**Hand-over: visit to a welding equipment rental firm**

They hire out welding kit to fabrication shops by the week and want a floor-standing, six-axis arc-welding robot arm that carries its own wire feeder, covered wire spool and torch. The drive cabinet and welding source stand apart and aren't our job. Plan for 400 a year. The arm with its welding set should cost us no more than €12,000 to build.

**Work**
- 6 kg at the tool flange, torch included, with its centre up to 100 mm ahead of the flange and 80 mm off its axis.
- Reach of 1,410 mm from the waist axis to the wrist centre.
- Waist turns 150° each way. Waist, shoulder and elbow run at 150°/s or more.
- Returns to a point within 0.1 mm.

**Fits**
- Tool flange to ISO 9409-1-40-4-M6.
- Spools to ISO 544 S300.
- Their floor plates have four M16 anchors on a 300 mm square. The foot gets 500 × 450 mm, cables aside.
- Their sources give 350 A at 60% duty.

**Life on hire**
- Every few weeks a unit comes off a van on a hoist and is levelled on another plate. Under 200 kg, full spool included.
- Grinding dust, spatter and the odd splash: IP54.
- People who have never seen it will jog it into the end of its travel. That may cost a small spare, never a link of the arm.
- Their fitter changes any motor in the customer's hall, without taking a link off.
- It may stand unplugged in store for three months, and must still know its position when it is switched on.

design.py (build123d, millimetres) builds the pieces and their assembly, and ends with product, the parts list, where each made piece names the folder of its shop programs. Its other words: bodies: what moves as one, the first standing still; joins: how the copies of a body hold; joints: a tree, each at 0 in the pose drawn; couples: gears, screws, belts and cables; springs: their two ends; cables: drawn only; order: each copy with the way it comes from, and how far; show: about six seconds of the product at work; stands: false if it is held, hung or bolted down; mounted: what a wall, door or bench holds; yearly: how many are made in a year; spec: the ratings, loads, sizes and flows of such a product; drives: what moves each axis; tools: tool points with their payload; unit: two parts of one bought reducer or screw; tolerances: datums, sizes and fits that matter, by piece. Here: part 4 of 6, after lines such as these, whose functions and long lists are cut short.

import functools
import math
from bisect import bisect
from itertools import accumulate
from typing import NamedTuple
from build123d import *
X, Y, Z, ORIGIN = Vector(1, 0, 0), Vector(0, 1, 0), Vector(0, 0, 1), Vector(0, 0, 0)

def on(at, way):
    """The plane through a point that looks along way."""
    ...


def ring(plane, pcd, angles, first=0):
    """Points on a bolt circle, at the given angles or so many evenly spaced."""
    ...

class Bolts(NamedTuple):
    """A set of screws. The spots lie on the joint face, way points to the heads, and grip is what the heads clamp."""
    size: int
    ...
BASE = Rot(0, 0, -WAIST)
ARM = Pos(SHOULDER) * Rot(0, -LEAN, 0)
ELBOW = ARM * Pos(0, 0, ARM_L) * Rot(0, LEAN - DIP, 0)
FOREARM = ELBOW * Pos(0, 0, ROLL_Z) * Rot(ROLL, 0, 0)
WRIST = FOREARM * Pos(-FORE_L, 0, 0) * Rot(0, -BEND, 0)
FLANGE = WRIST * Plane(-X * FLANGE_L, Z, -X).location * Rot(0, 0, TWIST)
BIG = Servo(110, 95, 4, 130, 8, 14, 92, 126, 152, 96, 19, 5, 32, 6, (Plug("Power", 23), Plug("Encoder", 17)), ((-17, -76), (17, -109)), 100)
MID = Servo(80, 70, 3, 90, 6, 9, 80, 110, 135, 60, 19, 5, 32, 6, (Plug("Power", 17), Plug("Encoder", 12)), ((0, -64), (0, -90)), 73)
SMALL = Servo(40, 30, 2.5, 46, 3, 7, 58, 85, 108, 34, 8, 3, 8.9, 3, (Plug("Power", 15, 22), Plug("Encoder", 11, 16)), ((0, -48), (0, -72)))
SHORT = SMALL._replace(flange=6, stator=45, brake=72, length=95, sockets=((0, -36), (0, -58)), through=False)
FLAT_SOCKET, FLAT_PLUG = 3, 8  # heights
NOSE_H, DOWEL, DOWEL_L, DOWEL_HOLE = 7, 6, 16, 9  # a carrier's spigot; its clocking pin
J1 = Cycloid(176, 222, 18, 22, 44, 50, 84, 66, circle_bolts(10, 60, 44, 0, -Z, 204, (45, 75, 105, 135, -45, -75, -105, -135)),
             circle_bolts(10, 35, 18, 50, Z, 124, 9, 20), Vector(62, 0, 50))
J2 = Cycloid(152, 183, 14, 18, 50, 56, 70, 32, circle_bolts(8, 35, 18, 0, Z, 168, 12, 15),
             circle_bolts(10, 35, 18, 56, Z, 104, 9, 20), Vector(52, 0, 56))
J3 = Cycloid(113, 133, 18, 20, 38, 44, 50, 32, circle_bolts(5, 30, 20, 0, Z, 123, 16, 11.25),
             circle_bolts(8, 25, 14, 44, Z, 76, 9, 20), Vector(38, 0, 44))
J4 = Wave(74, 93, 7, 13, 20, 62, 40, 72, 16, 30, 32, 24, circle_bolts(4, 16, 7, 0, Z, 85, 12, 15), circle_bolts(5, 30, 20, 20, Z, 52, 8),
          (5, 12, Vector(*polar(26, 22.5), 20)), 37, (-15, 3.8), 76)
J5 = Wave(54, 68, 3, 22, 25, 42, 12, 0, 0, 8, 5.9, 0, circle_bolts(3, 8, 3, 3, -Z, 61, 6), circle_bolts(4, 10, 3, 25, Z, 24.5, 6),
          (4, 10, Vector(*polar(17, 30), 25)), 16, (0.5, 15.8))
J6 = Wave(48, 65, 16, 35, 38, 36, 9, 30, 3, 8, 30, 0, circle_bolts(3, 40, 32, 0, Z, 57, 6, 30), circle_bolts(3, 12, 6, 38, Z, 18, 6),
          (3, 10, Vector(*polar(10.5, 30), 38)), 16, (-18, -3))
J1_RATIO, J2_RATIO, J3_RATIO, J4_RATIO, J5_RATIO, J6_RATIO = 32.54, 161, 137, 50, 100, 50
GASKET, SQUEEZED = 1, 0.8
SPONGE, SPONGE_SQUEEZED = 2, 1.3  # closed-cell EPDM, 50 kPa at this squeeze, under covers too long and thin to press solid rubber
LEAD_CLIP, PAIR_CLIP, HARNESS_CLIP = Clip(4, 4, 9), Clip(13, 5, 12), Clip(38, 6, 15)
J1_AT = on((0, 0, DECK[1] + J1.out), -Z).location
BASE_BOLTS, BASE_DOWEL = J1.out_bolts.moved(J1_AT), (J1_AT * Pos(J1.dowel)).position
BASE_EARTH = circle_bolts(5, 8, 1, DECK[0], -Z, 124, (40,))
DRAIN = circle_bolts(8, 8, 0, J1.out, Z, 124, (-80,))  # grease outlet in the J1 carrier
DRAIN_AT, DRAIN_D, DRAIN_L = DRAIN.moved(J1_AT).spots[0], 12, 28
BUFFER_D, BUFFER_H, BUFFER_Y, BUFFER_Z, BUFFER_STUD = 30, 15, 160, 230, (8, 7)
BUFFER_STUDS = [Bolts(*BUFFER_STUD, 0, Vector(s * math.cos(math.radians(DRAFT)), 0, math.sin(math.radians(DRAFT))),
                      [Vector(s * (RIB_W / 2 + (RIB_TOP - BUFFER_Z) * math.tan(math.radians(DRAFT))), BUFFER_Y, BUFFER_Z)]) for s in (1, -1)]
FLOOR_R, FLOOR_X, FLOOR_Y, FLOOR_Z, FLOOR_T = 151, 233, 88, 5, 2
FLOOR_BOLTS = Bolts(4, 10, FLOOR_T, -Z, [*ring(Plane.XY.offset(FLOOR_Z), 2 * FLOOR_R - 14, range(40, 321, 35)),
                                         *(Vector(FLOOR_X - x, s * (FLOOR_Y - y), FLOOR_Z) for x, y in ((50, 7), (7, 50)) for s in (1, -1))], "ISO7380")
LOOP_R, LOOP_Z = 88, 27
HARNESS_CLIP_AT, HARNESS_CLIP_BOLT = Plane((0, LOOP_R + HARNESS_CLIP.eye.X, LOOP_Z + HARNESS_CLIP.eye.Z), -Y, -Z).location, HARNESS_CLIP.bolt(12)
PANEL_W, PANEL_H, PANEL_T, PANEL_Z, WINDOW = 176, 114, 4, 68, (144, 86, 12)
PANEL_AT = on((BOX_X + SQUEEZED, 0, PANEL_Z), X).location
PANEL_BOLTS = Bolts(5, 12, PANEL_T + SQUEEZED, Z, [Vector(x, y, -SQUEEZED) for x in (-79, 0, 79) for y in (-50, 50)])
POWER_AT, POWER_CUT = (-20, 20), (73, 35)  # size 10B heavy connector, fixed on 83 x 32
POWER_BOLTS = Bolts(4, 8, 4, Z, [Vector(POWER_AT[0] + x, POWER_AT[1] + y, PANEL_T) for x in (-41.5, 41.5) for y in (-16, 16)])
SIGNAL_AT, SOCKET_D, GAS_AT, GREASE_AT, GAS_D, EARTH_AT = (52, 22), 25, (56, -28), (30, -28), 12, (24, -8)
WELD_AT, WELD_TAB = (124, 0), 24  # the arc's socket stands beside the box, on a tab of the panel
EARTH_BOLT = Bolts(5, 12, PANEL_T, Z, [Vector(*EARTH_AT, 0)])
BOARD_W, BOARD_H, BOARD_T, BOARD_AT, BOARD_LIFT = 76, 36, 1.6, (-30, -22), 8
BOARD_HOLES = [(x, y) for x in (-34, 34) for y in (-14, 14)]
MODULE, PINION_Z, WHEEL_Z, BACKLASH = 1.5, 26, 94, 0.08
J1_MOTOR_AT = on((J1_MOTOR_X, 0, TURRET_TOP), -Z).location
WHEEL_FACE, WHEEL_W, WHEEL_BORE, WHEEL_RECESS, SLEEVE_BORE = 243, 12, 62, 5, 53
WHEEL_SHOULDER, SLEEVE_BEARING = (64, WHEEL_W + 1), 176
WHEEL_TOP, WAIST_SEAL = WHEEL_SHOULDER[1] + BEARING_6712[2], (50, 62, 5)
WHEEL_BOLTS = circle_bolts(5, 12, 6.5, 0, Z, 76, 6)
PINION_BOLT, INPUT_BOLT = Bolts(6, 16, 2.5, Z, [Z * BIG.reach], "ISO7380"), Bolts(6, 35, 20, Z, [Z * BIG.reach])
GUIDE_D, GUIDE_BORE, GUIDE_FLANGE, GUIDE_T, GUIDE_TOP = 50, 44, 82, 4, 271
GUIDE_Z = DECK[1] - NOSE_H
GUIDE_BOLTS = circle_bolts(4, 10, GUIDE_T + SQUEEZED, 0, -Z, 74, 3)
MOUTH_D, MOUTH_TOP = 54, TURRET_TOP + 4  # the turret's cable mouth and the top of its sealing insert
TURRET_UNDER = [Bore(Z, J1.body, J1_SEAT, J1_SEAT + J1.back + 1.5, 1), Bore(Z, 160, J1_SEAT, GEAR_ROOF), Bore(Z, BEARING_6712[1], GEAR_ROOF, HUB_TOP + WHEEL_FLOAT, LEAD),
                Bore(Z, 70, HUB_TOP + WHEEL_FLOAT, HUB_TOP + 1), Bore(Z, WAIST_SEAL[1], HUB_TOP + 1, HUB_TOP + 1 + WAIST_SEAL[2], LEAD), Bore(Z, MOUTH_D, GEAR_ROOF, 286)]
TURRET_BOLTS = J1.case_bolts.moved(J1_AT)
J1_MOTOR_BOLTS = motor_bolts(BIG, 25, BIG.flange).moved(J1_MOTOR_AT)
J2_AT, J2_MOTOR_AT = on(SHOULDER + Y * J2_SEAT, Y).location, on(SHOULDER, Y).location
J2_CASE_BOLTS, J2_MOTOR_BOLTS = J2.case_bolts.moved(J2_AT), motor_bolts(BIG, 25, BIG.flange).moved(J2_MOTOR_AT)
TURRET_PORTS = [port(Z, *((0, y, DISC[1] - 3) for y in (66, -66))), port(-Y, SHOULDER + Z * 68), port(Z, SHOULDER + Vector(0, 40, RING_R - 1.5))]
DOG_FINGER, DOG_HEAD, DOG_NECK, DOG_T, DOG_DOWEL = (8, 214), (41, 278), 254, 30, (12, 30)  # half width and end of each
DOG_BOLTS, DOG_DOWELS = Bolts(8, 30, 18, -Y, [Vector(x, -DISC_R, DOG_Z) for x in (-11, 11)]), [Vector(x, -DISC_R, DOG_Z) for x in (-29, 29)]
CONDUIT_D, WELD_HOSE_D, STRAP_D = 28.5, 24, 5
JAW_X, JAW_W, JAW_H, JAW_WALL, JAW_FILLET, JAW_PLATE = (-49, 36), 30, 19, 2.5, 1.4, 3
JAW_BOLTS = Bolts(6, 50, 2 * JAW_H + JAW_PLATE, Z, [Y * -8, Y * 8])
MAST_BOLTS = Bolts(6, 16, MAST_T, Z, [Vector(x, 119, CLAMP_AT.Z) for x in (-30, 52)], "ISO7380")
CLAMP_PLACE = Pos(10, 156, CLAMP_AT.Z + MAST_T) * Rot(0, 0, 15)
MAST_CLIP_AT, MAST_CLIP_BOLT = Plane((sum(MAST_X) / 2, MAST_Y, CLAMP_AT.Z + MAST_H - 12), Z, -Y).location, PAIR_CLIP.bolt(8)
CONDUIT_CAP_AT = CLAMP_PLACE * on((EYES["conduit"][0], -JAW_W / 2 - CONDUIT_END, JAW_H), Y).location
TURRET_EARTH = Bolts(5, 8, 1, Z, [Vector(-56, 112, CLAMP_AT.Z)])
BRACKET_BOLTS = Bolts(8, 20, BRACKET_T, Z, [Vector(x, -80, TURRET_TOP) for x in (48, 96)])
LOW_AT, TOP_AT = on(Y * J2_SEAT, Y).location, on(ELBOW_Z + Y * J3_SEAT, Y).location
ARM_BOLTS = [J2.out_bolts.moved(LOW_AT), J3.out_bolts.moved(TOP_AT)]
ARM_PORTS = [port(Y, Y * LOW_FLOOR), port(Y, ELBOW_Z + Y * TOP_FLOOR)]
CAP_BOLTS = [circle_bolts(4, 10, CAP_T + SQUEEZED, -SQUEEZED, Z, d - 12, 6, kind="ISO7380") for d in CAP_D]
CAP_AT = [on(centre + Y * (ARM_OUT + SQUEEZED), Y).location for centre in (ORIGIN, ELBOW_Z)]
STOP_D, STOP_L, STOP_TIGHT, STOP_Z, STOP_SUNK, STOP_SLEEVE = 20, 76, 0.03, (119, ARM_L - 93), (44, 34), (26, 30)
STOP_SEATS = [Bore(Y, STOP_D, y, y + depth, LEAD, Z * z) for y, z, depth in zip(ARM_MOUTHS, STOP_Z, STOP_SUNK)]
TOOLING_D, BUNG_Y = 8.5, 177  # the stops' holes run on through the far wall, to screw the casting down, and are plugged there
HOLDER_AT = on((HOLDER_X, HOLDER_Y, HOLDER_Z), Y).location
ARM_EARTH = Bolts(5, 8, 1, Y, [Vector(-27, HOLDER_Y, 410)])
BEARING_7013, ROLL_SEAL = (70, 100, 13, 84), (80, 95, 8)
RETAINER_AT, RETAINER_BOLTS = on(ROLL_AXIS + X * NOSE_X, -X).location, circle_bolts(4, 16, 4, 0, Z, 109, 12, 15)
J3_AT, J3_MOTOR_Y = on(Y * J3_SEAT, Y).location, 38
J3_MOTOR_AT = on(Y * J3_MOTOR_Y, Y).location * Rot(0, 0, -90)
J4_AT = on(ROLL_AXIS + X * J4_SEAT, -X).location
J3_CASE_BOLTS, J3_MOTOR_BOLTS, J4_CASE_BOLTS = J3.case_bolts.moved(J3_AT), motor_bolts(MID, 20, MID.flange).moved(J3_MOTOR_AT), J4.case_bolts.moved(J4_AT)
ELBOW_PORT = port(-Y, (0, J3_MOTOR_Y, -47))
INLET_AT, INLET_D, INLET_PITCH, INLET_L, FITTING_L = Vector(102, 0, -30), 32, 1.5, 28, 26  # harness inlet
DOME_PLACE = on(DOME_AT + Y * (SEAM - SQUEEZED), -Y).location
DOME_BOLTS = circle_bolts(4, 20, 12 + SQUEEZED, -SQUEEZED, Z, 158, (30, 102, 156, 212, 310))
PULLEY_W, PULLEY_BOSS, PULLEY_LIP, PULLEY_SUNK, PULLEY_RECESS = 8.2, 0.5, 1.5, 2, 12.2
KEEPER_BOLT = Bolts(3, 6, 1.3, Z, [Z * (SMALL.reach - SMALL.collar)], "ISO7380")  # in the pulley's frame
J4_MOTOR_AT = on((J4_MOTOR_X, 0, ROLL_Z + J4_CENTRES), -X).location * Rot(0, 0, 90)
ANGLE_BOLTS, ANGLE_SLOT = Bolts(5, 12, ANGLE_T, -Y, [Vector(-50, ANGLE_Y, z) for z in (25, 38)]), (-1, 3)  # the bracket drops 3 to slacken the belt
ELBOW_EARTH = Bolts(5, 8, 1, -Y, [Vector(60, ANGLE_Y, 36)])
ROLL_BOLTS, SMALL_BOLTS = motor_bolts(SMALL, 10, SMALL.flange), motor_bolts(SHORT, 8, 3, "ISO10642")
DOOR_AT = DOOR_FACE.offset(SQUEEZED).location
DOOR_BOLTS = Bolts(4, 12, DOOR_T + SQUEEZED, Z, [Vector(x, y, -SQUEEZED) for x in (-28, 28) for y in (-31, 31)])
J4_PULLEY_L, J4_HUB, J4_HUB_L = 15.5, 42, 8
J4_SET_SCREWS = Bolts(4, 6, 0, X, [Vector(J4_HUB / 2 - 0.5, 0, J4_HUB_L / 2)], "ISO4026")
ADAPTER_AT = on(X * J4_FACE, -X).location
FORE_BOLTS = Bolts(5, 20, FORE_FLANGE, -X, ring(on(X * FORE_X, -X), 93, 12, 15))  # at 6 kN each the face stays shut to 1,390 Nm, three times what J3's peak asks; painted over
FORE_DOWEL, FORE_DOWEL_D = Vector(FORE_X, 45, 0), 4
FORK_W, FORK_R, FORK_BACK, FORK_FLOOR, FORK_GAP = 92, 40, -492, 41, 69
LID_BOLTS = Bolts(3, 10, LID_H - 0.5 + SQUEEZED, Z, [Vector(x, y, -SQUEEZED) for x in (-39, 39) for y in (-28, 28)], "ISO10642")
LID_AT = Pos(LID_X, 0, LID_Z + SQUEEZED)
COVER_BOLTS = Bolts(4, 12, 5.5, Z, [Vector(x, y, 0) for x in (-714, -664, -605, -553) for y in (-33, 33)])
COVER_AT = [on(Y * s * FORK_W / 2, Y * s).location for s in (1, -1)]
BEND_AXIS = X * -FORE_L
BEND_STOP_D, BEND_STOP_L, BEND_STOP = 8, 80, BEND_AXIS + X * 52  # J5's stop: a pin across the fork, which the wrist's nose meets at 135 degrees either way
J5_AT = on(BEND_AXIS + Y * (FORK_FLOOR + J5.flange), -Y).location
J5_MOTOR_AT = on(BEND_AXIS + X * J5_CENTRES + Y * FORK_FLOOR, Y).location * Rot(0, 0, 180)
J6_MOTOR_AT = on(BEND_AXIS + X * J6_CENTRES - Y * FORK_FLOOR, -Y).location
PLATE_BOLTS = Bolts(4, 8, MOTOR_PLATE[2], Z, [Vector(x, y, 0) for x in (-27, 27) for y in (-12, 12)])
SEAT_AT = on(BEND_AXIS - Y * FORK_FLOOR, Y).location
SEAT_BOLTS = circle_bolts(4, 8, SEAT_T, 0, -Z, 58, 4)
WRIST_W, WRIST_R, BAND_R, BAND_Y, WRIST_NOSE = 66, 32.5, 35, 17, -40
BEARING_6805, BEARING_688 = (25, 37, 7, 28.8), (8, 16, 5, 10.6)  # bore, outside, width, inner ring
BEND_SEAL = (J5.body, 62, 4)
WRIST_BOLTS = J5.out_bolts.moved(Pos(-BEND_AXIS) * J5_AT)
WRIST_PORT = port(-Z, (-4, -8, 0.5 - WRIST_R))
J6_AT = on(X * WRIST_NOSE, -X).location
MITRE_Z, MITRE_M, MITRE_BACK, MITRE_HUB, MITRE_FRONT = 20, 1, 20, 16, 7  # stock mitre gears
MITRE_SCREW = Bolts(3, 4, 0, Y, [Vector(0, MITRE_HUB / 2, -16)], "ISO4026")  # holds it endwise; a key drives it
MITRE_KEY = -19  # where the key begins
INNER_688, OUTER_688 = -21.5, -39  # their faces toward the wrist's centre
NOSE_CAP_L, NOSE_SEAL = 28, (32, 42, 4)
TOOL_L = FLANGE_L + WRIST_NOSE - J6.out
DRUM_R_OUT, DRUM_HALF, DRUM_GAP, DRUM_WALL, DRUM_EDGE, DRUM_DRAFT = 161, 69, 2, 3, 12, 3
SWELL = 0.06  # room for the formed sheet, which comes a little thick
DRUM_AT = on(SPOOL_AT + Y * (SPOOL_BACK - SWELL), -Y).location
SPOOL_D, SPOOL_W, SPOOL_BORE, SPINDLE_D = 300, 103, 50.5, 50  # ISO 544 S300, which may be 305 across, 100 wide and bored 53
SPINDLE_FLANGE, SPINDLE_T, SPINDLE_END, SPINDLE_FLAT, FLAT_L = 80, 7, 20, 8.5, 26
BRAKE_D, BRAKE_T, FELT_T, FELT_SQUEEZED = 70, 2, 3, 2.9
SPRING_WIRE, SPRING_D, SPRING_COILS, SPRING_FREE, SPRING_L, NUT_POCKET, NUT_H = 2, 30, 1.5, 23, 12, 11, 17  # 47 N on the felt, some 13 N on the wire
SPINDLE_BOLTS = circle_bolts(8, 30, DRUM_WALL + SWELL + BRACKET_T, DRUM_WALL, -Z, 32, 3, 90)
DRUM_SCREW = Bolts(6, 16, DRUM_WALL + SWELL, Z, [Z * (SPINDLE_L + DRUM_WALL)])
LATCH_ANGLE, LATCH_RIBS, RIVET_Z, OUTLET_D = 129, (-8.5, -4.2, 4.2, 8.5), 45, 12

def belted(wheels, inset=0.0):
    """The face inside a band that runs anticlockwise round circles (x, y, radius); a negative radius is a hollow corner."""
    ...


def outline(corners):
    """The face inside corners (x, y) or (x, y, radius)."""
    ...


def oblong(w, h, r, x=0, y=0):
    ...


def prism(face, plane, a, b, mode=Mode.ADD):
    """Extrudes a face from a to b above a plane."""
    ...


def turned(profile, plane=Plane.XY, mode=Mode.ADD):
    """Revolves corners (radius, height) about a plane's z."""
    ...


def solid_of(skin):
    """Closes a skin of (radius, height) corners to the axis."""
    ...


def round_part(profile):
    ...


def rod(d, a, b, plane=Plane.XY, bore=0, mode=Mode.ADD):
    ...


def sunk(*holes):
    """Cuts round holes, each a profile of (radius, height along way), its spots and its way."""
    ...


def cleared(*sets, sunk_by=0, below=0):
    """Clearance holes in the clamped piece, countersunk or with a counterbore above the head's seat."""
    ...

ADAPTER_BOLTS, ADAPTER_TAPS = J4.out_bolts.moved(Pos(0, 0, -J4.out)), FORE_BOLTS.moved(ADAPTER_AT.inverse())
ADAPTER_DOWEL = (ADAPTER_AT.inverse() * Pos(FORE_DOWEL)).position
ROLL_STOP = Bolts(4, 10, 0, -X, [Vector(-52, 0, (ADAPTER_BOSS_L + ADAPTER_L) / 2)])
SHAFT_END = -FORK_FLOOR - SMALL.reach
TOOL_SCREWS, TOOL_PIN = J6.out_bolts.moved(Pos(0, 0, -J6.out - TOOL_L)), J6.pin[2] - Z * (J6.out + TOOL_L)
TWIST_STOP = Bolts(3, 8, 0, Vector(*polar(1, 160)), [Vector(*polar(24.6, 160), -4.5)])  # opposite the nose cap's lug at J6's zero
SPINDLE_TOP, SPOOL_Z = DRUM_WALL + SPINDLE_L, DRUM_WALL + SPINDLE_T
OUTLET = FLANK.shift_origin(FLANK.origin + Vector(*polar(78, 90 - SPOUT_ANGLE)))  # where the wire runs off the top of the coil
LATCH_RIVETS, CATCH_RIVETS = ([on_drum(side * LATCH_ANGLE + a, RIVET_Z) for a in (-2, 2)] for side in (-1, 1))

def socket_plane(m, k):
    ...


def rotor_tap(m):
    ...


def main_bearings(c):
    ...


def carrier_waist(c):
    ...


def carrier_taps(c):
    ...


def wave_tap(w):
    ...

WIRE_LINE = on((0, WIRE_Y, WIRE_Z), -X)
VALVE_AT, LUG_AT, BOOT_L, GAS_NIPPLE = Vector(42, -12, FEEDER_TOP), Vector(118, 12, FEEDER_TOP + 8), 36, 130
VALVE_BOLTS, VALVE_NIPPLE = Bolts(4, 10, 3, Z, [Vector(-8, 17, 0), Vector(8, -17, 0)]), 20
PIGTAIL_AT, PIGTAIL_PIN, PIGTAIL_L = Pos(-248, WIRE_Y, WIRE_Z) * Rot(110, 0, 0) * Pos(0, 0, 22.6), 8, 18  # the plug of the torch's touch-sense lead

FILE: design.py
def make_gas_valve():
    with BuildPart() as valve:
        prism(belted([(p.X, p.Y, 5) for p in VALVE_BOLTS.spots]), Plane.XY, 0, VALVE_BOLTS.grip)
        prism(belted(oblong(22, 24, 3)), Plane.XY, 0, 24)
        turned(solid_of([(9, 24), (9, 46, 2)]))
        rod(9, 10, VALVE_NIPPLE, on(Z * 18, X))
        rod(8, 10, 18, on(Z * 14, Y))
        cleared(VALVE_BOLTS)
    return valve.part


def make_socket_shroud():
    """The socket's own insulating housing, which reaches the torch plug's nut."""
    with BuildPart() as shroud:
        turned([(13, 108), (15, 108), (15, 118), (10, 118), (10, 138), (18, 138), (18, 143.5), (16, 143.5), (16, 140), (8, 140), (8, 116), (13, 116)])
        rod(6, 6, 14, on(Z * GAS_NIPPLE, Y), mode=Mode.SUBTRACT)
    return shroud.part


def make_feeder_socket():
    with BuildPart() as central:
        turned(solid_of([(8, 98), (8, 108), (13, 108), (13, 116), (8, 116), (8, 140), (16, 140), (16, 156)]))
        rod(6, 6, 14, on(Z * GAS_NIPPLE, Y))
    return central.part


def make_torch_plug():
    with BuildPart() as plug:
        turned([(16, 144), (22, 144), (23, 176), (21, 178), (24, 200, 20), (22, 255), (3, 255), (3, 156), (16, 156)])
        rod(PIGTAIL_PIN, -PIGTAIL_PIN, 1, Plane(WIRE_LINE.location.inverse() * PIGTAIL_AT), mode=Mode.SUBTRACT)
    return plug.part


def make_pigtail_plug():
    with BuildPart() as plug:
        turned(solid_of([(PIGTAIL_PIN / 2, -PIGTAIL_PIN), (PIGTAIL_PIN / 2, 0), (7, 0), (7, 12, 4)]))
        turned(solid_of([(4.5, 0), (3, PIGTAIL_L)]), on(Z * 6, -Y))
    return plug.part


def make_spool():
    r, w = SPOOL_D / 2, SPOOL_W
    return round_part([(SPOOL_BORE / 2, 0), (r, 0), (r, 5), (r - 24, 5), (r - 24, w - 5), (r, w - 5), (r, w), (SPOOL_BORE / 2, w)])


def make_spool_nut():
    with BuildPart() as nut:
        rod(72, 0, NUT_H, bore=SPINDLE_END)
        rod(SPRING_D + 1, 0, NUT_POCKET, mode=Mode.SUBTRACT)
        sunk((solid_of([(7, 3), (7, NUT_H + 1)]), ring(Plane.XY, 76, 8), Z))
    return nut.part


def make_thumb_screw():
    r = DRUM_SCREW.size / 2
    return round_part(solid_of([(r - 0.6, -DRUM_SCREW.length), (r, 0.6 - DRUM_SCREW.length), (r, 0), (12, 0), (12, 4.5), (11.5, 5)]))


def drum_strip(middle, half, corners):
    """A strip round the drum, so many degrees to each side of its middle, through corners (height, distance from the wall)."""
    wall = lambda z: DRUM_R_OUT - max(DRUM_HALF - z, 0) * math.tan(math.radians(DRUM_DRAFT)) + (SWELL if z < DRUM_HALF else 0.2)
    revolve(Rot(0, 0, middle - half) * (Plane.XZ * outline([(wall(z) + out, z) for z, out in corners])), Axis.Z, 2 * half)


def drum_fitting(angle, rivets, ribs):
    """The riveted foot and the four ribs of the clasp or its catch."""
    drum_strip(angle, LATCH_RIBS[-1] + 1.2, [(RIVET_Z - 5, 0), (RIVET_Z + 5, 0), (RIVET_Z + 5, 2), (RIVET_Z - 5, 2)])
    for a in LATCH_RIBS:
        drum_strip(angle + a, 0.7, [*((z, 0) for z in ribs), *((z, 3.5) for z in ribs[::-1])])
    sunk(*((solid_of([(1.55, -1), (1.55, 5)]), [p.origin], p.z_dir) for p in rivets))


def make_drum_latch():
    """On the front half: its ribs straddle the catch's tongue, and its bar snaps 0.8 behind the barb."""
    bar = DRUM_HALF + DRUM_GAP + 4.3
    with BuildPart() as latch:
        drum_fitting(-LATCH_ANGLE, LATCH_RIVETS, (16, DRUM_HALF, bar + 4))
        drum_strip(3 - LATCH_ANGLE, 13, [(bar, 2), (bar + 5, 2), (bar + 5, 5), (bar, 5)])
    return latch.part


def make_drum_catch():
    end = DRUM_HALF - 0.2
    with BuildPart() as catch:
        drum_fitting(LATCH_ANGLE, CATCH_RIVETS, (20, DRUM_HALF - 12))
        drum_strip(LATCH_ANGLE, 3.35, [(RIVET_Z + 3, 0.1), (end, 0.1), (end, 1.6), (end - 3.4, 3.1), (end - 4.5, 1.9), (RIVET_Z + 3, 1.9)])
    return catch.part


def make_rivet(grip):
    return round_part(solid_of([(1.2, -grip - 1.7), (2.6, -grip), (1.5, -grip), (1.5, 0), (2.6, 0), (1.2, 1.7)]))


def make_wire_guide():
    """A bell mouth inside the drum, and outside it a socket whose floor stops the conduit."""
    r = OUTLET_D / 2
    return round_part([(9, -DRUM_WALL - 7), (10, -DRUM_WALL - 7), (10, -DRUM_WALL), (r, -DRUM_WALL), (r, 22), (4, 22), (4, 8), (1.5, 8), (1.5, -DRUM_WALL - 3, 10)])


# ================================================================ the robot, joint by joint in the order of assembly
ORANGE, BLACK, STEEL, ZINC, ALU = "#f07f13 paint", "black paint", "steel", "zinc steel", "aluminium"
WORLD = Location()
# Every screw and plug goes in with thread locker, which also seals the holes that run through into a grease room. The ball bearings are
# sealed and greased for life. None of this is drawn
PIECES, PLACES, BODIES, JOINS, ORDER = {}, {}, {"base": []}, [], []


def made(material, finish, *names):
    PIECES.update({n: {"folder": n.lower().replace(" ", "_"), "material": material, "finish": finish} for n in names})


def bought(name, what, finish=None, grams=None, material=None, threads=None):
    PIECES[name] = {k: v for k, v in dict(bought=what, finish=finish, grams=grams, material=material, threads=threads).items() if v}


def thread(at, way, d, length, pitch, male=False):
    return [{"male": male, "d": d, "pitch": pitch, "from": list(Vector(at)), "to": list(Vector(at) - way * length)}]


def taps(*sets):
    return [t for b in sets for p in b.spots for t in thread(p, b.way, b.size, b.thread, b.pitch)]


def fit(piece, body, *places):
    """Sets copies of a piece on a body, and gives their names."""
    PLACES.setdefault(piece, []).extend(places)
    names = [f"{piece}-{len(PLACES[piece]) - k}" for k in reversed(range(len(places)))]
    BODIES.setdefault(body, []).extend(names)
    return names


def point(frame, p):
    return (frame * Pos(p)).position


def toward(frame, way):
    return point(frame, way) - frame.position


def put(copies, frame=None, way=Z, travel=40):
    return {"put": copies} if frame is None else {"put": copies, "from": list(toward(frame, way)), "travel": travel}


def led(copies, frame, *moves):
    """Put in by several straight moves, given from its place outward."""
    return {"put": copies, "path": [list(toward(frame, move)) for move in moves]}


def group(name, steps, frame, way, travel):
    return [{"group": name, "steps": steps}, put(["@" + name], frame, way, travel)]


def screws(bolts, frame, body, finish="blackened steel"):
    name = {"ISO4762": "Screw", "ISO7380": "Button screw", "ISO10642": "Flat screw", "ISO4026": "Set screw"}[bolts.kind] + f" M{bolts.size}x{bolts.length}"
    bought(name, f"{bolts.kind} M{bolts.size}x{bolts.length}", finish)
    return put(fit(name, body, *(frame * on(p, bolts.way).location for p in bolts.heads)), frame, bolts.way, bolts.length + 2)


def lock_nuts(size, body, frame, spots):
    """Nuts under a face that looks along the frame's -z."""
    bought(f"Nut M{size}", f"ISO7040 M{size}", ZINC)
    return put(fit(f"Nut M{size}", body, *(frame * on(p, -Z).location for p in spots)), frame, -Z, 9)


def joined(how, a, b):
    JOINS.append([a[0], b[0], how])
    return a


def o_ring(bore, body, frame):
    bought(f"O ring {bore}", f"ORING {bore}x2")
    return {"put": fit(f"O ring {bore}", body, frame), "in_place": "opened"}


def face_ring(m, body, frame):
    """The O-ring in a motor's face."""
    return put(o_ring(m.seal, body, frame * Pos(0, 0, -0.5))["put"], frame)


def dowel(d, length, body, frame):
    """Half its length stands out along the frame's z."""
    bought(f"Dowel {d}x{length}", f"ISO2338 {d}x{length}")
    return fit(f"Dowel {d}x{length}", body, frame * Pos(0, 0, -length / 2))


def gasket(name, body, frame):
    return put(fit(name, body, frame * Pos(0, 0, -(GASKET + SQUEEZED) / 2)), frame, Z, 20)


def sponge(name, body, frame):
    """A sponge seal in a rebate that rises from the frame."""
    return fit(name, body, frame * Pos(0, 0, (SPONGE_SQUEEZED - SPONGE) / 2))


def clip(c, body, frame):
    bought(f"Cable clip {c.d}", f"rubber-lined P-clip DIN 3016, {c.d} x {c.width}", "black rubber", round(c.d * c.width / 22), "steel DC01")
    return put(fit(f"Cable clip {c.d}", body, frame), frame, Z, 15)


def lip_seal(size, body, frame, seat):
    name = f"Lip seal {size[0]}"
    bought(name, "rotary shaft seal {} x {} x {}".format(*size), "black rubber", size[0] // 6, "rubber NBR")
    return joined("press", fit(name, body, frame), seat)


MOTORS = {BIG: ("Large", "110 mm 1.5 kW 4.78 Nm", 6500), MID: ("Medium", "80 mm 750 W 2.39 Nm", 3200),
          SMALL: ("Roll", "40 mm 150 W 0.48 Nm", 780), SHORT: ("Wrist", "40 mm 100 W 0.32 Nm", 620)}
CONTACTS = {"Power": {23: "3 + earth + 4 poles, 630 V 30 A", 17: "3 + earth + 3 poles, 630 V 14 A", 15: "3 + earth + 2 poles, 400 V 5 A"},
            "Encoder": {17: "12 poles, 60 V", 12: "8 poles, 30 V", 11: "7 poles, 30 V"}}


def plug_threads(p, plane, male):
    """The thread on a round socket, or the two of a flat plug's screws; male is said of the round socket."""
    if p.length:
        return [t for s in p.screws for t in thread(plane.from_local_coords(s), plane.z_dir, 2, 4 if male else 2.5, 0.4, not male)]
    return thread(plane.origin + plane.z_dir * p.d / 2, plane.z_dir, p.d, p.d / 2, 1, male)


def servo(m, frame, body, rotor, spin=0):
    """Stator, rotor, winding, brake and encoder of one motor."""
    size, rating, grams = MOTORS[m]
    what = f"AC servo motor {rating} with 24 V brake and 17-bit absolute encoder"
    plug = lambda k: plug_threads(m.plugs[k], socket_plane(m, k), True)
    bought(f"{size} stator", what, BLACK, round(0.2 * grams), "aluminium 6061-T6", plug(0) + ([] if m.through else taps(SMALL_BOLTS)))
    bought(f"{size} rotor", what, STEEL, round(0.22 * grams), "steel C45", taps(rotor_tap(m)))
    bought(f"{size} winding", what, "copper", round(0.26 * grams), "copper")
    bought(f"{size} brake", what, BLACK, round(0.29 * grams), "steel C45", plug(1))
    bought(f"{size} encoder", what, BLACK, round(0.03 * grams), "aluminium 6061-T6")
    return [*fit(f"{size} stator", body, frame), *fit(f"{size} rotor", rotor, frame * Rot(0, 0, spin)),
            *(fit(f"{size} {part}", body, frame)[0] for part in ("winding", "brake", "encoder"))]


def plugs(m, frame, body, *turns):
    """Power and encoder plug of one motor: their step, and where their cables leave."""
    copies, ends = [], []
    for k, (p, turn) in enumerate(zip(m.plugs, turns)):
        seat = frame * socket_plane(m, k).location
        place = seat * Rot(0, 0, turn)
        what, threads = f"keyed servo {p.name.lower()}, {CONTACTS[p.role][p.d]}", plug_threads(p, Plane.XY, False)
        bought(p.name, what, *(("black plastic", round(p.d / 3), "PA6-GF30") if p.length else ("chrome", round(p.d ** 3 / 110) + 2, "zinc")), threads)
        copies += fit(p.name, body, seat if p.length else place)
        ends.append((body, place, Vector(p.length / 2, 0, FLAT_SOCKET + FLAT_PLUG / 2) if p.length else Vector(1.4 * p.d, 0, 1.18 * p.d)))
    return put(copies, frame, Y, 8 if p.length else m.plugs[0].d), ends


def cycloid(c, axis, size, grams, frame, out, case_body, output_body):
    """Case, carrier, main bearings and discs of one reducer, its two O-rings and its dowel."""
    what, (_, a, b) = f"cycloidal reducer {size}", carrier_waist(c)
    case_taps = [t for p in c.case_bolts.spots for t in thread(p, -Z, c.case_bolts.size, c.flange, c.case_bolts.pitch)] if c is J1 else None
    for part, share, threads in (("case", 0.32, case_taps), ("carrier", 0.44, taps(*carrier_taps(c))), ("main bearing", 0.017, None), ("disc", 0.09, None)):
        bought(f"{axis} {part}", what, STEEL, round(share * grams), "bearing steel 100Cr6", threads)
    bought(f"{axis} output seal", what, "black rubber", round(c.body / 6), "rubber NBR")
    unit = [*fit(f"{axis} case", case_body, frame), *fit(f"{axis} carrier", output_body, out),
            *fit(f"{axis} main bearing", case_body, *(frame * Pos(0, 0, z) for z in main_bearings(c))),
            *fit(f"{axis} disc", output_body, frame * Pos(0, 0, a), frame * Pos(0, 0, (a + b) / 2 + 0.2) * Rot(0, 0, 180)),
            *fit(f"{axis} output seal", case_body, frame * on(Z * c.front, -Z).location)]
    pin = joined("press", dowel(DOWEL, DOWEL_L, output_body, out * Pos(c.dowel)), unit[1:])
    return unit, what, [o_ring(c.body - 3, case_body, frame * Pos(0, 0, -c.back / 2)), o_ring(c.nose - 3, output_body, frame * Pos(0, 0, c.out + NOSE_H / 2)), put(pin, frame, Z, 12)]


def wave(w, axis, size, grams, frame, bodies, out, spin=0):
    """The step that brings one reducer with its input bearings."""
    what = f"strain wave reducer size {size}, " + ("without output bearing" if w.collar else "with crossed roller bearing")
    parts = list(zip(("circular spline", "flexspline", "wave generator", "input bearing"), grams, (None, taps(w.out_bolts), taps(wave_tap(w)) if w is J5 else None, None)))
    for part, mass, threads in parts:
        bought(f"{axis} {part}", what, STEEL, mass, "alloy steel 42CrMo4", threads)
    unit = [fit(f"{axis} {part}", body, at)[0] for (part, _, _), body, at in zip(parts, bodies, (frame, out, frame * Rot(0, 0, spin)))]
    unit += [fit(f"{axis} input bearing", bodies[k and z > w.start], frame * Pos(0, 0, z))[0] for k, z in enumerate(w.races)]
    return put(unit)


def output_dowel(w, body, out, piece):
    """Pressed into the piece that a strain wave reducer drives, on the bench, so that no press loads the flexspline; it slips into the output's hole."""
    return put(joined("press", dowel(*w.pin[:2], body, out * Pos(w.pin[2])), piece), out, -Z, 20)


def pulley(frame, body, name="Bend pulley", keeper="Wide keeper"):
    """A keyed pulley with its keeper and end screw; the frame lies on the shaft's shoulder."""
    return [put(fit(name, body, frame), frame, Z, 12), put(fit(keeper, body, frame * Pos(0, 0, PULLEY_W)), frame, Z, 8), screws(KEEPER_BOLT, frame, body)]


def belt(name, length, body, frame):
    bought(name, f"toothed belt {length}-3GT-6", "black rubber", length // 60, "rubber CR")
    return fit(name, body, frame * Pos(0, 0, SMALL.collar))


def bearing(number, frame, inner_body, outer_body, *told):
    for ring_name in ("inner", "outer"):
        bought(f"Bearing {number} {ring_name}", *told or [f"BEARING {number}"])
    return [*fit(f"Bearing {number} inner", inner_body, frame), *fit(f"Bearing {number} outer", outer_body, frame)]


def earthed(bolts, frame, body):
    return [put(fit("Earth lug", body, frame * on(bolts.spots[0], bolts.way).location), frame, bolts.way, 10), screws(bolts, frame, body)]


made("cast iron", ORANGE, "Base")
made("ductile iron", ORANGE, "Turret", "Upper arm")
made("aluminium A356", ORANGE, "Elbow housing", "Elbow dome", "Forearm")
made("aluminium 6061-T6", ORANGE, "Bearing retainer", "Roll adapter", "Side cover", "Motor lid", "Wrist body", "Nose cap")
made("aluminium 6061-T6", ALU, "Waist tube", "Motor pulley", "Bend pulley", "Roll pulley", "Pulley keeper", "Wide keeper", "Bearing seat", "Torch holder")
made("case-hardening steel 16MnCr5", STEEL, "Centre gear", "Pinion")
made("steel C45", "blackened steel", "Bevel shaft", "Bearing spacer", "Tool flange")
made("mild steel S235", ORANGE, "Shoulder cap", "Elbow cap", "Elbow door", "Stop dog")
made("structural steel S355", "blackened steel", "Stop pin", "Bend stop pin")
made("mild steel S235", ZINC, "Connector panel", "Floor plate", "Clamp plate", "Roll motor bracket", "Motor plate", "Brake washer")
made("mild steel S235", "#2e292b paint", "Feeder plate", "Spool bracket", "Harness bracket")
made("PA6-GF30", "black plastic", "Clamp jaw")
made("phenolic laminate", "#3a2a24 plastic", "Insulating sheet")
made("acetal (POM)", "black plastic", "Roll tube", "Spool spindle")
made("stainless steel 304", STEEL, "Brake spring")
made("ABS", "#17191b plastic", "Drum back", "Drum front")
made("rubber NBR", "black rubber", "Panel gasket", "Tube gasket", "Dome gasket", "Door gasket", "Lid gasket", "Shoulder gasket", "Elbow gasket")
made("foam", "black rubber", "Cover gasket", "Floor gasket")
made("FR4", "green", "Battery board")
bought("Shaft washer", "shaft end washer 6.6 x 24 x 2", "blackened steel", 7, "steel C45")
bought("Buffer", f"polyurethane buffer {BUFFER_D} x {BUFFER_H}, 90 Shore A, with M8 stud", "black rubber", 22, "TPE", thread(ORIGIN, Z, *BUFFER_STUD, 1.25, True))
bought("Stop sleeve", "polyurethane buffer sleeve {} x {} x {}, 90 Shore A".format(STOP_D, *STOP_SLEEVE), "#e87a1a plastic", 8, "TPU")
bought("Conduit cap", f"slit sealing cap for {CONDUIT_D} conduit and three cables", "black rubber", 8, "TPE")
bought("Blanking plug", f"rubber blanking plug {TOOLING_D}", "black rubber", None, "rubber EPDM")
bought("Cable insert", f"slit sealing insert {MOUTH_D} for nine cables", "black rubber", 25, "rubber NBR")
bought("Harness grommet", f"slit grommet {HARNESS_CLIP.d} for nine cables", "black rubber", 12, "rubber NBR")
bought("Earth lug", "ring terminal M5", "brass", None, "copper")
bought("Edge bushing", f"push-in cable bushing {GUIDE_BORE}", "black plastic", 8, "PA6")
bought("Drain fitting", "straight hose fitting M8", "brass", 20, "brass C360", thread(ORIGIN, Z, DRAIN.size, DRAIN.length, DRAIN.pitch, True))

# ---- J1: the carrier stands on the base's deck, the case turns with the turret
WHEEL_AT, GUIDE_AT, PINION_SPIN = Pos(0, 0, WHEEL_FACE), BASE * Pos(0, 0, GUIDE_Z), 180 / PINION_Z
unit, what, extras = cycloid(J1, "J1", f"50C, hollow, {J1_RATIO}:1, 490 Nm", 14600, J1_AT, BASE * J1_AT, "turret", "base")
bought("J1 input sleeve", what, STEEL, 600, "steel C45", [t for p in WHEEL_BOLTS.spots for t in thread(p, Z, 5, 6.5, 0.8)])
bought("J1 sleeve bearing", what, STEEL, 100, "bearing steel 100Cr6")
unit += [*fit("J1 input sleeve", "j1 gear", WHEEL_AT), *fit("J1 sleeve bearing", "base", Pos(0, 0, SLEEVE_BEARING))]
tube = fit("Waist tube", "base", GUIDE_AT)
ORDER += [put(fit("Base", "base", BASE)), *group("J1 reducer", [put(unit), *extras], WORLD, Z, 100),
          screws(BASE_BOLTS, BASE, "base"), gasket("Tube gasket", "base", GUIDE_AT * on(Z * -SQUEEZED, -Z).location),
          put(tube, WORLD, -Z, 130), screws(GUIDE_BOLTS, GUIDE_AT, "base"), put(joined("press", fit("Edge bushing", "base", GUIDE_AT * Pos(0, 0, -GUIDE_BOLTS.grip)), tube), WORLD, -Z, 20),
          put(fit("Drain fitting", "base", BASE * on(DRAIN_AT, -Z).location), WORLD, -Z, 30), *earthed(BASE_EARTH, BASE, "base"),
          put(fit("Centre gear", "j1 gear", WHEEL_AT), WORLD, Z, 50), screws(WHEEL_BOLTS, WHEEL_AT, "j1 gear"),
          put(bearing(6712, WHEEL_AT * Pos(0, 0, WHEEL_SHOULDER[1]), "j1 gear", "turret", "thin ball bearing 6712, 60 x 75 x 7", STEEL, 30, "bearing steel 100Cr6"), WORLD, Z, 25)]
turret = fit("Turret", "turret", WORLD)
ORDER += [*group("turret", [put(turret), put(lip_seal(WAIST_SEAL, "turret", on(Z * TURRET_UNDER[4].floor, -Z).location, turret), WORLD, -Z, 60)], WORLD, Z, 80), screws(TURRET_BOLTS, WORLD, "turret")]
PINION_AT = J1_MOTOR_AT * Rot(0, 0, PINION_SPIN)
ORDER += [*group("J1 motor", [put(servo(BIG, J1_MOTOR_AT, "turret", "j1 rotor", PINION_SPIN)), face_ring(BIG, "turret", J1_MOTOR_AT),
                              put(fit("Pinion", "j1 rotor", PINION_AT * Pos(0, 0, BIG.collar)), PINION_AT),
                              put(fit("Shaft washer", "j1 rotor", PINION_AT * Pos(0, 0, BIG.reach + 0.5)), PINION_AT, Z, 10), screws(PINION_BOLT, PINION_AT, "j1 rotor")], WORLD, Z, 60),
          screws(J1_MOTOR_BOLTS, WORLD, "turret"), *(put(joined("press", dowel(*DOG_DOWEL, "turret", on(p, -Y).location), turret), WORLD, -Y, 20) for p in DOG_DOWELS),
          put(fit("Stop dog", "turret", WORLD), WORLD, -Y, 20), screws(DOG_BOLTS, WORLD, "turret"),
          *(put(fit("Buffer", "base", BASE * on(b.spots[0], b.way).location), BASE, b.way, 10) for b in BUFFER_STUDS),
          *(screws(p, WORLD, "turret") for p in TURRET_PORTS), put(joined("press", fit("Cable insert", "turret", WORLD), turret), WORLD, Z, 12)]

# ---- J2: the case lies in the turret's ring, the carrier holds the upper arm
# The input gears of J2 and J3 are screwed to their motors first; here they go in with the reducer that they are sold with
unit, what, extras = cycloid(J2, "J2", f"60N, {J2_RATIO}:1, 600 Nm", 8900, J2_AT, ARM * LOW_AT, "turret", "upper arm")
bought("J2 input gear", what, STEEL, 150, "case-hardening steel 16MnCr5")
ORDER += [*group("J2 reducer", [put(unit + fit("J2 input gear", "j2 rotor", J2_MOTOR_AT)), *extras], WORLD, Y, 70), screws(J2_CASE_BOLTS, WORLD, "turret"),
          *group("J2 motor", [put(servo(BIG, J2_MOTOR_AT, "turret", "j2 rotor")), face_ring(BIG, "turret", J2_MOTOR_AT)], WORLD, -Y, 70),
          screws(J2_MOTOR_BOLTS, WORLD, "turret"), screws(INPUT_BOLT, J2_MOTOR_AT, "j2 rotor")]
arm = fit("Upper arm", "upper arm", ARM)
steps = [put(arm), *(put(joined("press", fit("Blanking plug", "upper arm", ARM * on((0, BUNG_Y, z), Y).location), arm), ARM, Y, 10) for z in STOP_Z)]
for seat in STOP_SEATS:
    at = ARM * on(seat.at + Y * seat.depth, -Y).location
    pin = joined("press", fit("Stop pin", "upper arm", at), arm)
    steps += [put(pin, at, Z, 50), put(joined("press", fit("Stop sleeve", "upper arm", at * Pos(0, 0, STOP_L - STOP_SLEEVE[1])), pin), at, Z, 35)]
ORDER += [*group("upper arm", steps, WORLD, Y, 70), screws(ARM_BOLTS[0], ARM, "upper arm")]

# ---- J3 and the J4 drive, built into the elbow housing on the bench
housing = fit("Elbow housing", "elbow", ELBOW)
unit, what, extras = cycloid(J3, "J3", f"25N, {J3_RATIO}:1, 245 Nm", 3800, ELBOW * J3_AT, ARM * TOP_AT, "elbow", "upper arm")
bought("J3 input gear", what, STEEL, 150, "case-hardening steel 16MnCr5")
steps = [put(housing), *group("J3 reducer", [put(unit + fit("J3 input gear", "j3 rotor", ELBOW * J3_MOTOR_AT)), *extras], ELBOW, Y, 50),
         screws(J3_CASE_BOLTS, ELBOW, "elbow"), screws(ELBOW_PORT, ELBOW, "elbow")]
ROLL_PULLEY_AT, ROLL_MOTOR = ELBOW * J4_AT * on(Z * (J4_PULLEY_L - J4.tail), -Z).location, ELBOW * J4_MOTOR_AT
J4_OUTPUT = FOREARM * ADAPTER_AT * Pos(0, 0, -J4.out)
roll_plugs, J4_PLUGS = plugs(SMALL, ROLL_MOTOR, "elbow", 180, 180)
steps += [*group("J4 reducer", [wave(J4, "J4", f"25, hollow, {J4_RATIO}:1, 39 Nm", (440, 370, 200, 10), ELBOW * J4_AT, ("elbow", "forearm", "j4 input"), J4_OUTPUT),
                                put(fit("Roll pulley", "j4 input", ROLL_PULLEY_AT), ELBOW, X, 25), screws(J4_SET_SCREWS, ROLL_PULLEY_AT, "j4 input")], ELBOW, -X, 80),
          screws(J4_CASE_BOLTS, ELBOW, "elbow"), led(belt("Roll belt", 180, "elbow", ROLL_MOTOR), ELBOW, X * 70, Y * -110),
          led(fit("Roll motor bracket", "elbow", ELBOW), ELBOW, Y * -4, X * 20, (30, 0, -25), Y * -110), screws(ANGLE_BOLTS, ELBOW, "elbow"), *earthed(ELBOW_EARTH, ELBOW, "elbow")]
elbow_plugs, J3_PLUGS = plugs(MID, ELBOW * J3_MOTOR_AT, "elbow", -15, 0)
bought("Conduit fitting", "conduit fitting M32 x 1.5 for 28.5 conduit", "black plastic", 32, "PA6", thread(ORIGIN, Z, INLET_D, 10, INLET_PITCH, True))
steps += [*group("J3 motor", [put(servo(MID, ELBOW * J3_MOTOR_AT, "elbow", "j3 rotor")), face_ring(MID, "elbow", ELBOW * J3_MOTOR_AT), elbow_plugs], ELBOW, -Y, 140),
          screws(J3_MOTOR_BOLTS, ELBOW, "elbow"), screws(INPUT_BOLT, ELBOW * J3_MOTOR_AT, "j3 rotor"), put(fit("Conduit fitting", "elbow", ELBOW * on(INLET_AT, X).location), ELBOW, X, 15),
          *group("J4 motor", [put(servo(SMALL, ROLL_MOTOR, "elbow", "j4 rotor")), *pulley(ROLL_MOTOR * Pos(0, 0, SMALL.collar), "j4 rotor", "Motor pulley", "Pulley keeper")], ELBOW, X, 200),
          {**screws(ROLL_BOLTS, ROLL_MOTOR, "elbow"), "travel": 190}, led(roll_plugs["put"], ELBOW, Y * -10, X * 10, Y * -100)]
ORDER += [*group("elbow", steps, WORLD, -Y, 70), screws(ARM_BOLTS[1], ARM, "upper arm"), *(screws(p, ARM, "upper arm") for p in ARM_PORTS)]
for name, at, bolts in zip(("Shoulder", "Elbow"), CAP_AT, CAP_BOLTS):
    ORDER += [gasket(f"{name} gasket", "upper arm", ARM * at), put(fit(f"{name} cap", "upper arm", ARM * at), ARM, Y, 10), screws(bolts, ARM * at, "upper arm")]

# ---- J4: bearing, adapter, cable tube and forearm
ADAPTER_PLACE = FOREARM * ADAPTER_AT
adapter, retainer = fit("Roll adapter", "forearm", ADAPTER_PLACE), fit("Bearing retainer", "elbow", ELBOW * RETAINER_AT)
ORDER += [put(bearing(7013, ADAPTER_PLACE, "forearm", "elbow", "crossed roller bearing RB 7013, 70 x 100 x 13, C0 27.7 kN, 1160 Nm of tilt", STEEL, 175, "bearing steel 100Cr6"), ELBOW, -X, 25),
          *group("retainer", [put(retainer), put(lip_seal(ROLL_SEAL, "elbow", ELBOW * RETAINER_AT * on(Z * ROLL_SEAL[2], -Z).location, retainer), ELBOW, -X, 15)], ELBOW, -X, 15),
          screws(RETAINER_BOLTS, ELBOW * RETAINER_AT, "elbow", ORANGE),
          *group("adapter", [put(adapter), output_dowel(J4, "forearm", J4_OUTPUT, adapter), put(joined("press", fit("Roll tube", "forearm", ADAPTER_PLACE), adapter), FOREARM, X, 30),
                             put(joined("press", dowel(FORE_DOWEL_D, 12, "forearm", ADAPTER_PLACE * Pos(ADAPTER_DOWEL)), adapter), FOREARM, -X, 10)], FOREARM, -X, 90),
          screws(ADAPTER_BOLTS, ADAPTER_PLACE, "forearm"), screws(ROLL_STOP, ADAPTER_PLACE, "forearm"), put(fit("Forearm", "forearm", FOREARM), FOREARM, -X, 20),
          *(led(screws(FORE_BOLTS._replace(spots=[p for p in FORE_BOLTS.spots if p.Y * side > 0]), FOREARM, "forearm", ORANGE)["put"], FOREARM, X * -25, Y * side * 80) for side in (1, -1)),
          put(joined("press", fit("Bend stop pin", "forearm", FOREARM * on(BEND_STOP - Y * BEND_STOP_L / 2, Y).location), ["Forearm-1"]), FOREARM, Y, 90)]

# ---- J5: the reducer in one cheek, the bevel cartridge and support bearing in the other
BEND_PULLEY_AT, SHAFT_AT = FOREARM * J5_AT * on(ORIGIN, -Z).location, WRIST * on(ORIGIN, Y).location
TWIST_PULLEY_AT, J5_OUTPUT = SHAFT_AT * on(Z * (-FORK_FLOOR - SMALL.collar), -Z).location, WRIST * Pos(-BEND_AXIS) * J5_AT
bought("Mitre gear", f"case-hardened mitre gear, module {MITRE_M}, {MITRE_Z} teeth, bore 8 with keyway", "blackened steel", 16, "case-hardening steel 16MnCr5", thread(MITRE_SCREW.spots[0], Y, 3, 4, 0.5))
bought("Key", "parallel key DIN 6885 3 x 3", STEEL, None, "steel C45")
wrist, (bend_pulley, *bend_keeper) = fit("Wrist body", "wrist", WRIST), pulley(BEND_PULLEY_AT, "j5 input")
ORDER += [*group("wrist", [put(wrist), output_dowel(J5, "wrist", J5_OUTPUT, wrist), put(lip_seal(BEND_SEAL, "wrist", WRIST * on(Y * WRIST_W / 2, -Y).location, wrist), WRIST, Y, 10),
                           screws(WRIST_PORT, WRIST, "wrist")], FOREARM, -X, 90),
          {**wave(J5, "J5", f"17, short, {J5_RATIO}:1, 16 Nm", (195, 132, 84, 4), FOREARM * J5_AT, ("forearm", "wrist", "j5 input"), J5_OUTPUT), "from": list(toward(FOREARM, Y)), "travel": 40},
          screws(J5.case_bolts, FOREARM * J5_AT, "forearm"),
          {**screws(WRIST_BOLTS, WRIST, "wrist"), "travel": 80}, put(bearing(6805, SHAFT_AT * Pos(0, 0, -WRIST_W / 2), "forearm", "wrist"), WRIST, -Y, 25),
          bend_pulley]
twist_pulley, *twist_keeper = pulley(TWIST_PULLEY_AT, "j6 shaft")

ORDER += [*group("bevel cartridge", [put(fit("Bearing seat", "forearm", FOREARM * SEAT_AT)),
                                     put(bearing(688, SHAFT_AT * Pos(0, 0, INNER_688 - BEARING_688[2]), "j6 shaft", "forearm"), WRIST, Y, 10),
                                     put(fit("Bevel shaft", "j6 shaft", SHAFT_AT), WRIST, Y, 35),
                                     put(fit("Bearing spacer", "j6 shaft", SHAFT_AT * Pos(0, 0, OUTER_688)), WRIST, -Y, 30),
                                     put(bearing(688, SHAFT_AT * Pos(0, 0, OUTER_688 - BEARING_688[2]), "j6 shaft", "forearm"), WRIST, -Y, 15),
                                     put(fit("Key", "j6 shaft", *(SHAFT_AT * Pos(0, 0, z) for z in (SHAFT_END, MITRE_KEY))), SHAFT_AT, X, 5), twist_pulley,
                                     put(fit("Mitre gear", "j6 shaft", SHAFT_AT), WRIST, Y, 15), screws(MITRE_SCREW, SHAFT_AT, "j6 shaft")], FOREARM, -Y, 45),
          screws(SEAT_BOLTS, FOREARM * SEAT_AT, "forearm")]

# ---- J6: reducer, nose cap and tool flange
TWIST_AT, MITRE_SPIN = WRIST * J6_AT, 180 / MITRE_Z
MITRE_AT, CAP_PLACE = WRIST * on(ORIGIN, X).location * Rot(0, 0, -MITRE_SPIN), TWIST_AT * Pos(0, 0, J6.flange)
cap, flange, J6_OUTPUT = fit("Nose cap", "wrist", CAP_PLACE), fit("Tool flange", "flange", FLANGE), FLANGE * Pos(0, 0, -TOOL_L - J6.out)
ORDER += [*group("J6 reducer", [wave(J6, "J6", f"14, full length, {J6_RATIO}:1, 7 Nm", (340, 110, 62, 4), TWIST_AT, ("wrist", "flange", "j6 input"), J6_OUTPUT, MITRE_SPIN),
                                put(fit("Mitre gear", "j6 input", MITRE_AT), WRIST, X, 15), screws(MITRE_SCREW, MITRE_AT, "j6 input")], WRIST, -X, 45),
          put(cap, WRIST, -X, 30), screws(J6.case_bolts, TWIST_AT, "wrist"),
          put(lip_seal(NOSE_SEAL, "wrist", CAP_PLACE * on(Z * NOSE_CAP_L, -Z).location, cap), WRIST, -X, 10),
          *group("tool flange", [put(flange), output_dowel(J6, "flange", J6_OUTPUT, flange)], FLANGE, Z, 15), screws(TOOL_SCREWS, FLANGE, "flange"),
          screws(TWIST_STOP, FLANGE, "flange")]

# ---- the wrist's motors, belts and covers; a belt slides on before the keepers that flank it
WRIST_PLUGS = []
for axis, at, name, length, turn, far_keeper in (("j5", FOREARM * J5_MOTOR_AT, "Bend belt", 414, 180, bend_keeper), ("j6", FOREARM * J6_MOTOR_AT, "Twist belt", 519, 0, twist_keeper)):
    step, ends = plugs(SHORT, at, "forearm", turn, turn)
    wheel, *keeper = pulley(at * Pos(0, 0, SMALL.collar), f"{axis} rotor")
    WRIST_PLUGS += ends
    ORDER += [*group(f"{axis.upper()} motor", [put(servo(SHORT, at, "forearm", f"{axis} rotor")), put(fit("Motor plate", "forearm", at), at, Z, 15), screws(SMALL_BOLTS, at, "forearm"), wheel], at, Z, 110),
              screws(PLATE_BOLTS, at, "forearm"), put(belt(name, length, "forearm", at * Rot(0, 0, 180 - turn)), at, Z, 12), *keeper, *far_keeper, step]
for axis, at in zip(("J5", "J6"), (FOREARM * c for c in COVER_AT)):
    ORDER += [*group(f"{axis} belt cover", [put(fit("Side cover", "forearm", at)), put(sponge("Cover gasket", "forearm", at), at, -Z, 10)], at, Z, 50),
              screws(COVER_BOLTS, at, "forearm")]
for name, seal, at, bolts, body in (("Motor lid", "Lid gasket", FOREARM * LID_AT, LID_BOLTS, "forearm"), ("Elbow dome", "Dome gasket", ELBOW * DOME_PLACE, DOME_BOLTS, "elbow"),
                                    ("Elbow door", "Door gasket", ELBOW * DOOR_AT, DOOR_BOLTS, "elbow")):
    ORDER += [{**gasket(seal, body, at), "travel": 50}, put(fit(name, body, at), at, Z, 50), screws(bolts, at, body)]

# ---- connector panel, floor plate and harness clamps
bought("Power socket", "heavy connector size 10B, 42 poles, 10 A, with cable clamp frame", "grey paint", 260, "aluminium A380")
bought("Encoder socket", "keyed panel socket M25, 32 poles, with cable clamp", "chrome", 70, "brass C360", thread(ORIGIN, Z, SOCKET_D, 10, 1.5, True))
bought("Weld socket", "insulated welding cable socket M25, 50-70, 400 A, with cable clamp", "black plastic", 110, "PA6-GF30", thread(ORIGIN, Z, SOCKET_D, 10, 1.5, True))
bought("Gas inlet", "bulkhead hose fitting M12", "brass", 18, "brass C360", thread(ORIGIN, Z, GAS_D, 10, 1.5, True))
bought("Grease outlet", "bulkhead hose fitting M12 with screw cap", "brass", 26, "brass C360", thread(ORIGIN, Z, GAS_D, 10, 1.5, True))
bought("Lock nut M25", "gland lock nut M25 x 1.5", "brass", 9, "brass C360", thread(Z * 4, Z, SOCKET_D, 4, 1.5))
bought("Lock nut M12", "gland lock nut M12 x 1.5", "brass", 3, "brass C360", thread(Z * 4, Z, GAS_D, 4, 1.5))
bought("Standoff", "STANDOFF M3x12")
PANEL_PLACE = BASE * PANEL_AT
BOARD_PLACE = PANEL_PLACE * on((*BOARD_AT, -BOARD_LIFT), -Z).location
panel = fit("Connector panel", "base", PANEL_PLACE)
posts = fit("Standoff", "base", *(BOARD_PLACE * Pos(x, y, -BOARD_LIFT - PANEL_T) for x, y in BOARD_HOLES))
JOINS += [[p, panel[0], "press"] for p in posts]
steps = [put(panel), put(posts, PANEL_PLACE, Z, 15), put(fit("Power socket", "base", PANEL_PLACE * Pos(*POWER_AT, PANEL_T)), PANEL_PLACE, Z, 30), screws(POWER_BOLTS, PANEL_PLACE, "base")]
for name, at, nut in (("Encoder socket", SIGNAL_AT, "Lock nut M25"), ("Weld socket", WELD_AT, "Lock nut M25"), ("Gas inlet", GAS_AT, "Lock nut M12"),
                      ("Grease outlet", GREASE_AT, "Lock nut M12")):
    steps += [put(fit(name, "base", PANEL_PLACE * Pos(*at, PANEL_T)), PANEL_PLACE, Z, 30), put(fit(nut, "base", PANEL_PLACE * Pos(*at, -4)), PANEL_PLACE, -Z, 22)]
steps += [screws(EARTH_BOLT, PANEL_PLACE, "base"), put(fit("Earth lug", "base", PANEL_PLACE * Pos(*EARTH_AT, -1)), PANEL_PLACE, -Z, 10), lock_nuts(5, "base", PANEL_PLACE, [(*EARTH_AT, -1)]),
          put(fit("Battery board", "base", BOARD_PLACE), PANEL_PLACE, -Z, 10), screws(Bolts(3, 8, BOARD_T, Z, [Vector(x, y, 0) for x, y in BOARD_HOLES]), BOARD_PLACE, "base")]
band = clip(HARNESS_CLIP, "base", BASE * HARNESS_CLIP_AT)["put"]
grommet = joined("clamp", fit("Harness grommet", "base", BASE * Plane((0, LOOP_R, LOOP_Z), -Z, X).location * BASE.inverse()), band)
ORDER += [gasket("Panel gasket", "base", PANEL_PLACE), *group("panel", steps, PANEL_PLACE, Z, 50), screws(PANEL_BOLTS, PANEL_PLACE, "base"),
          *group("harness clip", [put(band), put(grommet, BASE, X, 25)], WORLD, -Z, 50), screws(HARNESS_CLIP_BOLT, BASE * HARNESS_CLIP_AT, "base"),
          put(sponge("Floor gasket", "base", BASE * Pos(0, 0, FLOOR_Z)), WORLD, -Z, 15), put(fit("Floor plate", "base", BASE * Pos(0, 0, FLOOR_Z - FLOOR_T)), WORLD, -Z, 15), screws(FLOOR_BOLTS, BASE, "base"),
          put(fit("Harness bracket", "turret", WORLD), WORLD, Z, 15), screws(MAST_BOLTS, WORLD, "turret"), clip(PAIR_CLIP, "turret", MAST_CLIP_AT), screws(MAST_CLIP_BOLT, MAST_CLIP_AT, "turret"),
          *earthed(TURRET_EARTH, WORLD, "turret"), *earthed(ARM_EARTH, ARM, "upper arm")]
for body, at in (("turret", CLAMP_PLACE), ("upper arm", ARM * HOLDER_AT)):
    ORDER += [*(put(fit("Clamp jaw", body, at * half), at, Z, 15) for half in (WORLD, Pos(0, 0, 2 * JAW_H) * Rot(180, 0, 0))),
              put(fit("Clamp plate", body, at * Pos(0, 0, 2 * JAW_H)), at, Z, 15), screws(JAW_BOLTS, at, body)]
ORDER += [put(fit("Conduit cap", "turret", CONDUIT_CAP_AT), CONDUIT_CAP_AT, -Z, 15)]

# ---- spool drum on the turret
DRUM_FRONT_AT = DRUM_AT * on(Z * (2 * DRUM_HALF + DRUM_GAP), -Z).location
bought("Spool", "ISO 544 S300 spool with 15 kg of 1.2 mm welding wire", "copper", 15600, "copper")
bought("Brake felt", f"felt friction washer 21 x {BRAKE_D} x {FELT_T}", "grey felt", 3, "felt")
bought("Spool nut", "self-locking hand nut M20 x 1.5 with steel bush", "black plastic", 45, "PA6-GF30", thread(Z * NUT_H, Z, SPINDLE_END, NUT_H - NUT_POCKET, 1.5))
bought("Drum latch", "ribbed cover clasp", "light grey plastic", 6, "PA6")
bought("Drum catch", "ribbed catch of the cover clasp", "#17191b plastic", 6, "PA6")
bought("Thumb screw", "flat knurled screw DIN 653 M6 x 16", "blackened steel", 20, "steel C45", thread(ORIGIN, Z, DRUM_SCREW.size, DRUM_SCREW.length, DRUM_SCREW.pitch, True))
bought("Rivet", f"RIVET 3x{DRUM_WALL + 2.1:g}")
bought("Wire guide", "wire conduit coupling M12 with ceramic bell mouth", "black plastic", 8, "PA6-GF30", thread(Z * 12, Z, OUTLET_D, 14, 1.5, True))
OUTLET_AT, FELT_Z = DRUM_AT * OUTLET.location, SPOOL_Z + SPOOL_W + FELT_SQUEEZED
SPRING_Z = FELT_Z + BRAKE_T
catch = fit("Drum catch", "turret", DRUM_AT)
latch = joined("snap", fit("Drum latch", "turret", DRUM_FRONT_AT), catch)


def riveted(half, frame, fitting, rivets):
    return [put(fit(half, "turret", frame)), put(fitting, frame, rivets[0].z_dir + rivets[1].z_dir, 10),
            *(put(fit("Rivet", "turret", frame * p.offset(2.1).location), frame, p.z_dir, 10) for p in rivets)]


ORDER += [*group("spool carrier", [*riveted("Drum back", DRUM_AT, catch, CATCH_RIVETS), put(fit("Wire guide", "turret", OUTLET_AT), OUTLET_AT, -Z, 30),
                                   put(fit("Lock nut M12", "turret", OUTLET_AT * Pos(0, 0, SWELL)), OUTLET_AT, Z, 25), put(fit("Spool bracket", "turret", WORLD), DRUM_AT, -Z, 10),
                                   put(fit("Spool spindle", "turret", DRUM_AT), DRUM_AT, Z, 70), screws(SPINDLE_BOLTS, DRUM_AT, "turret")], WORLD, -Y, 80),
          screws(BRACKET_BOLTS, WORLD, "turret")]
waist_plugs, J1_PLUGS = plugs(BIG, J1_MOTOR_AT, "turret", 180, 180)
shoulder_plugs, J2_PLUGS = plugs(BIG, J2_MOTOR_AT, "turret", 0, 0)
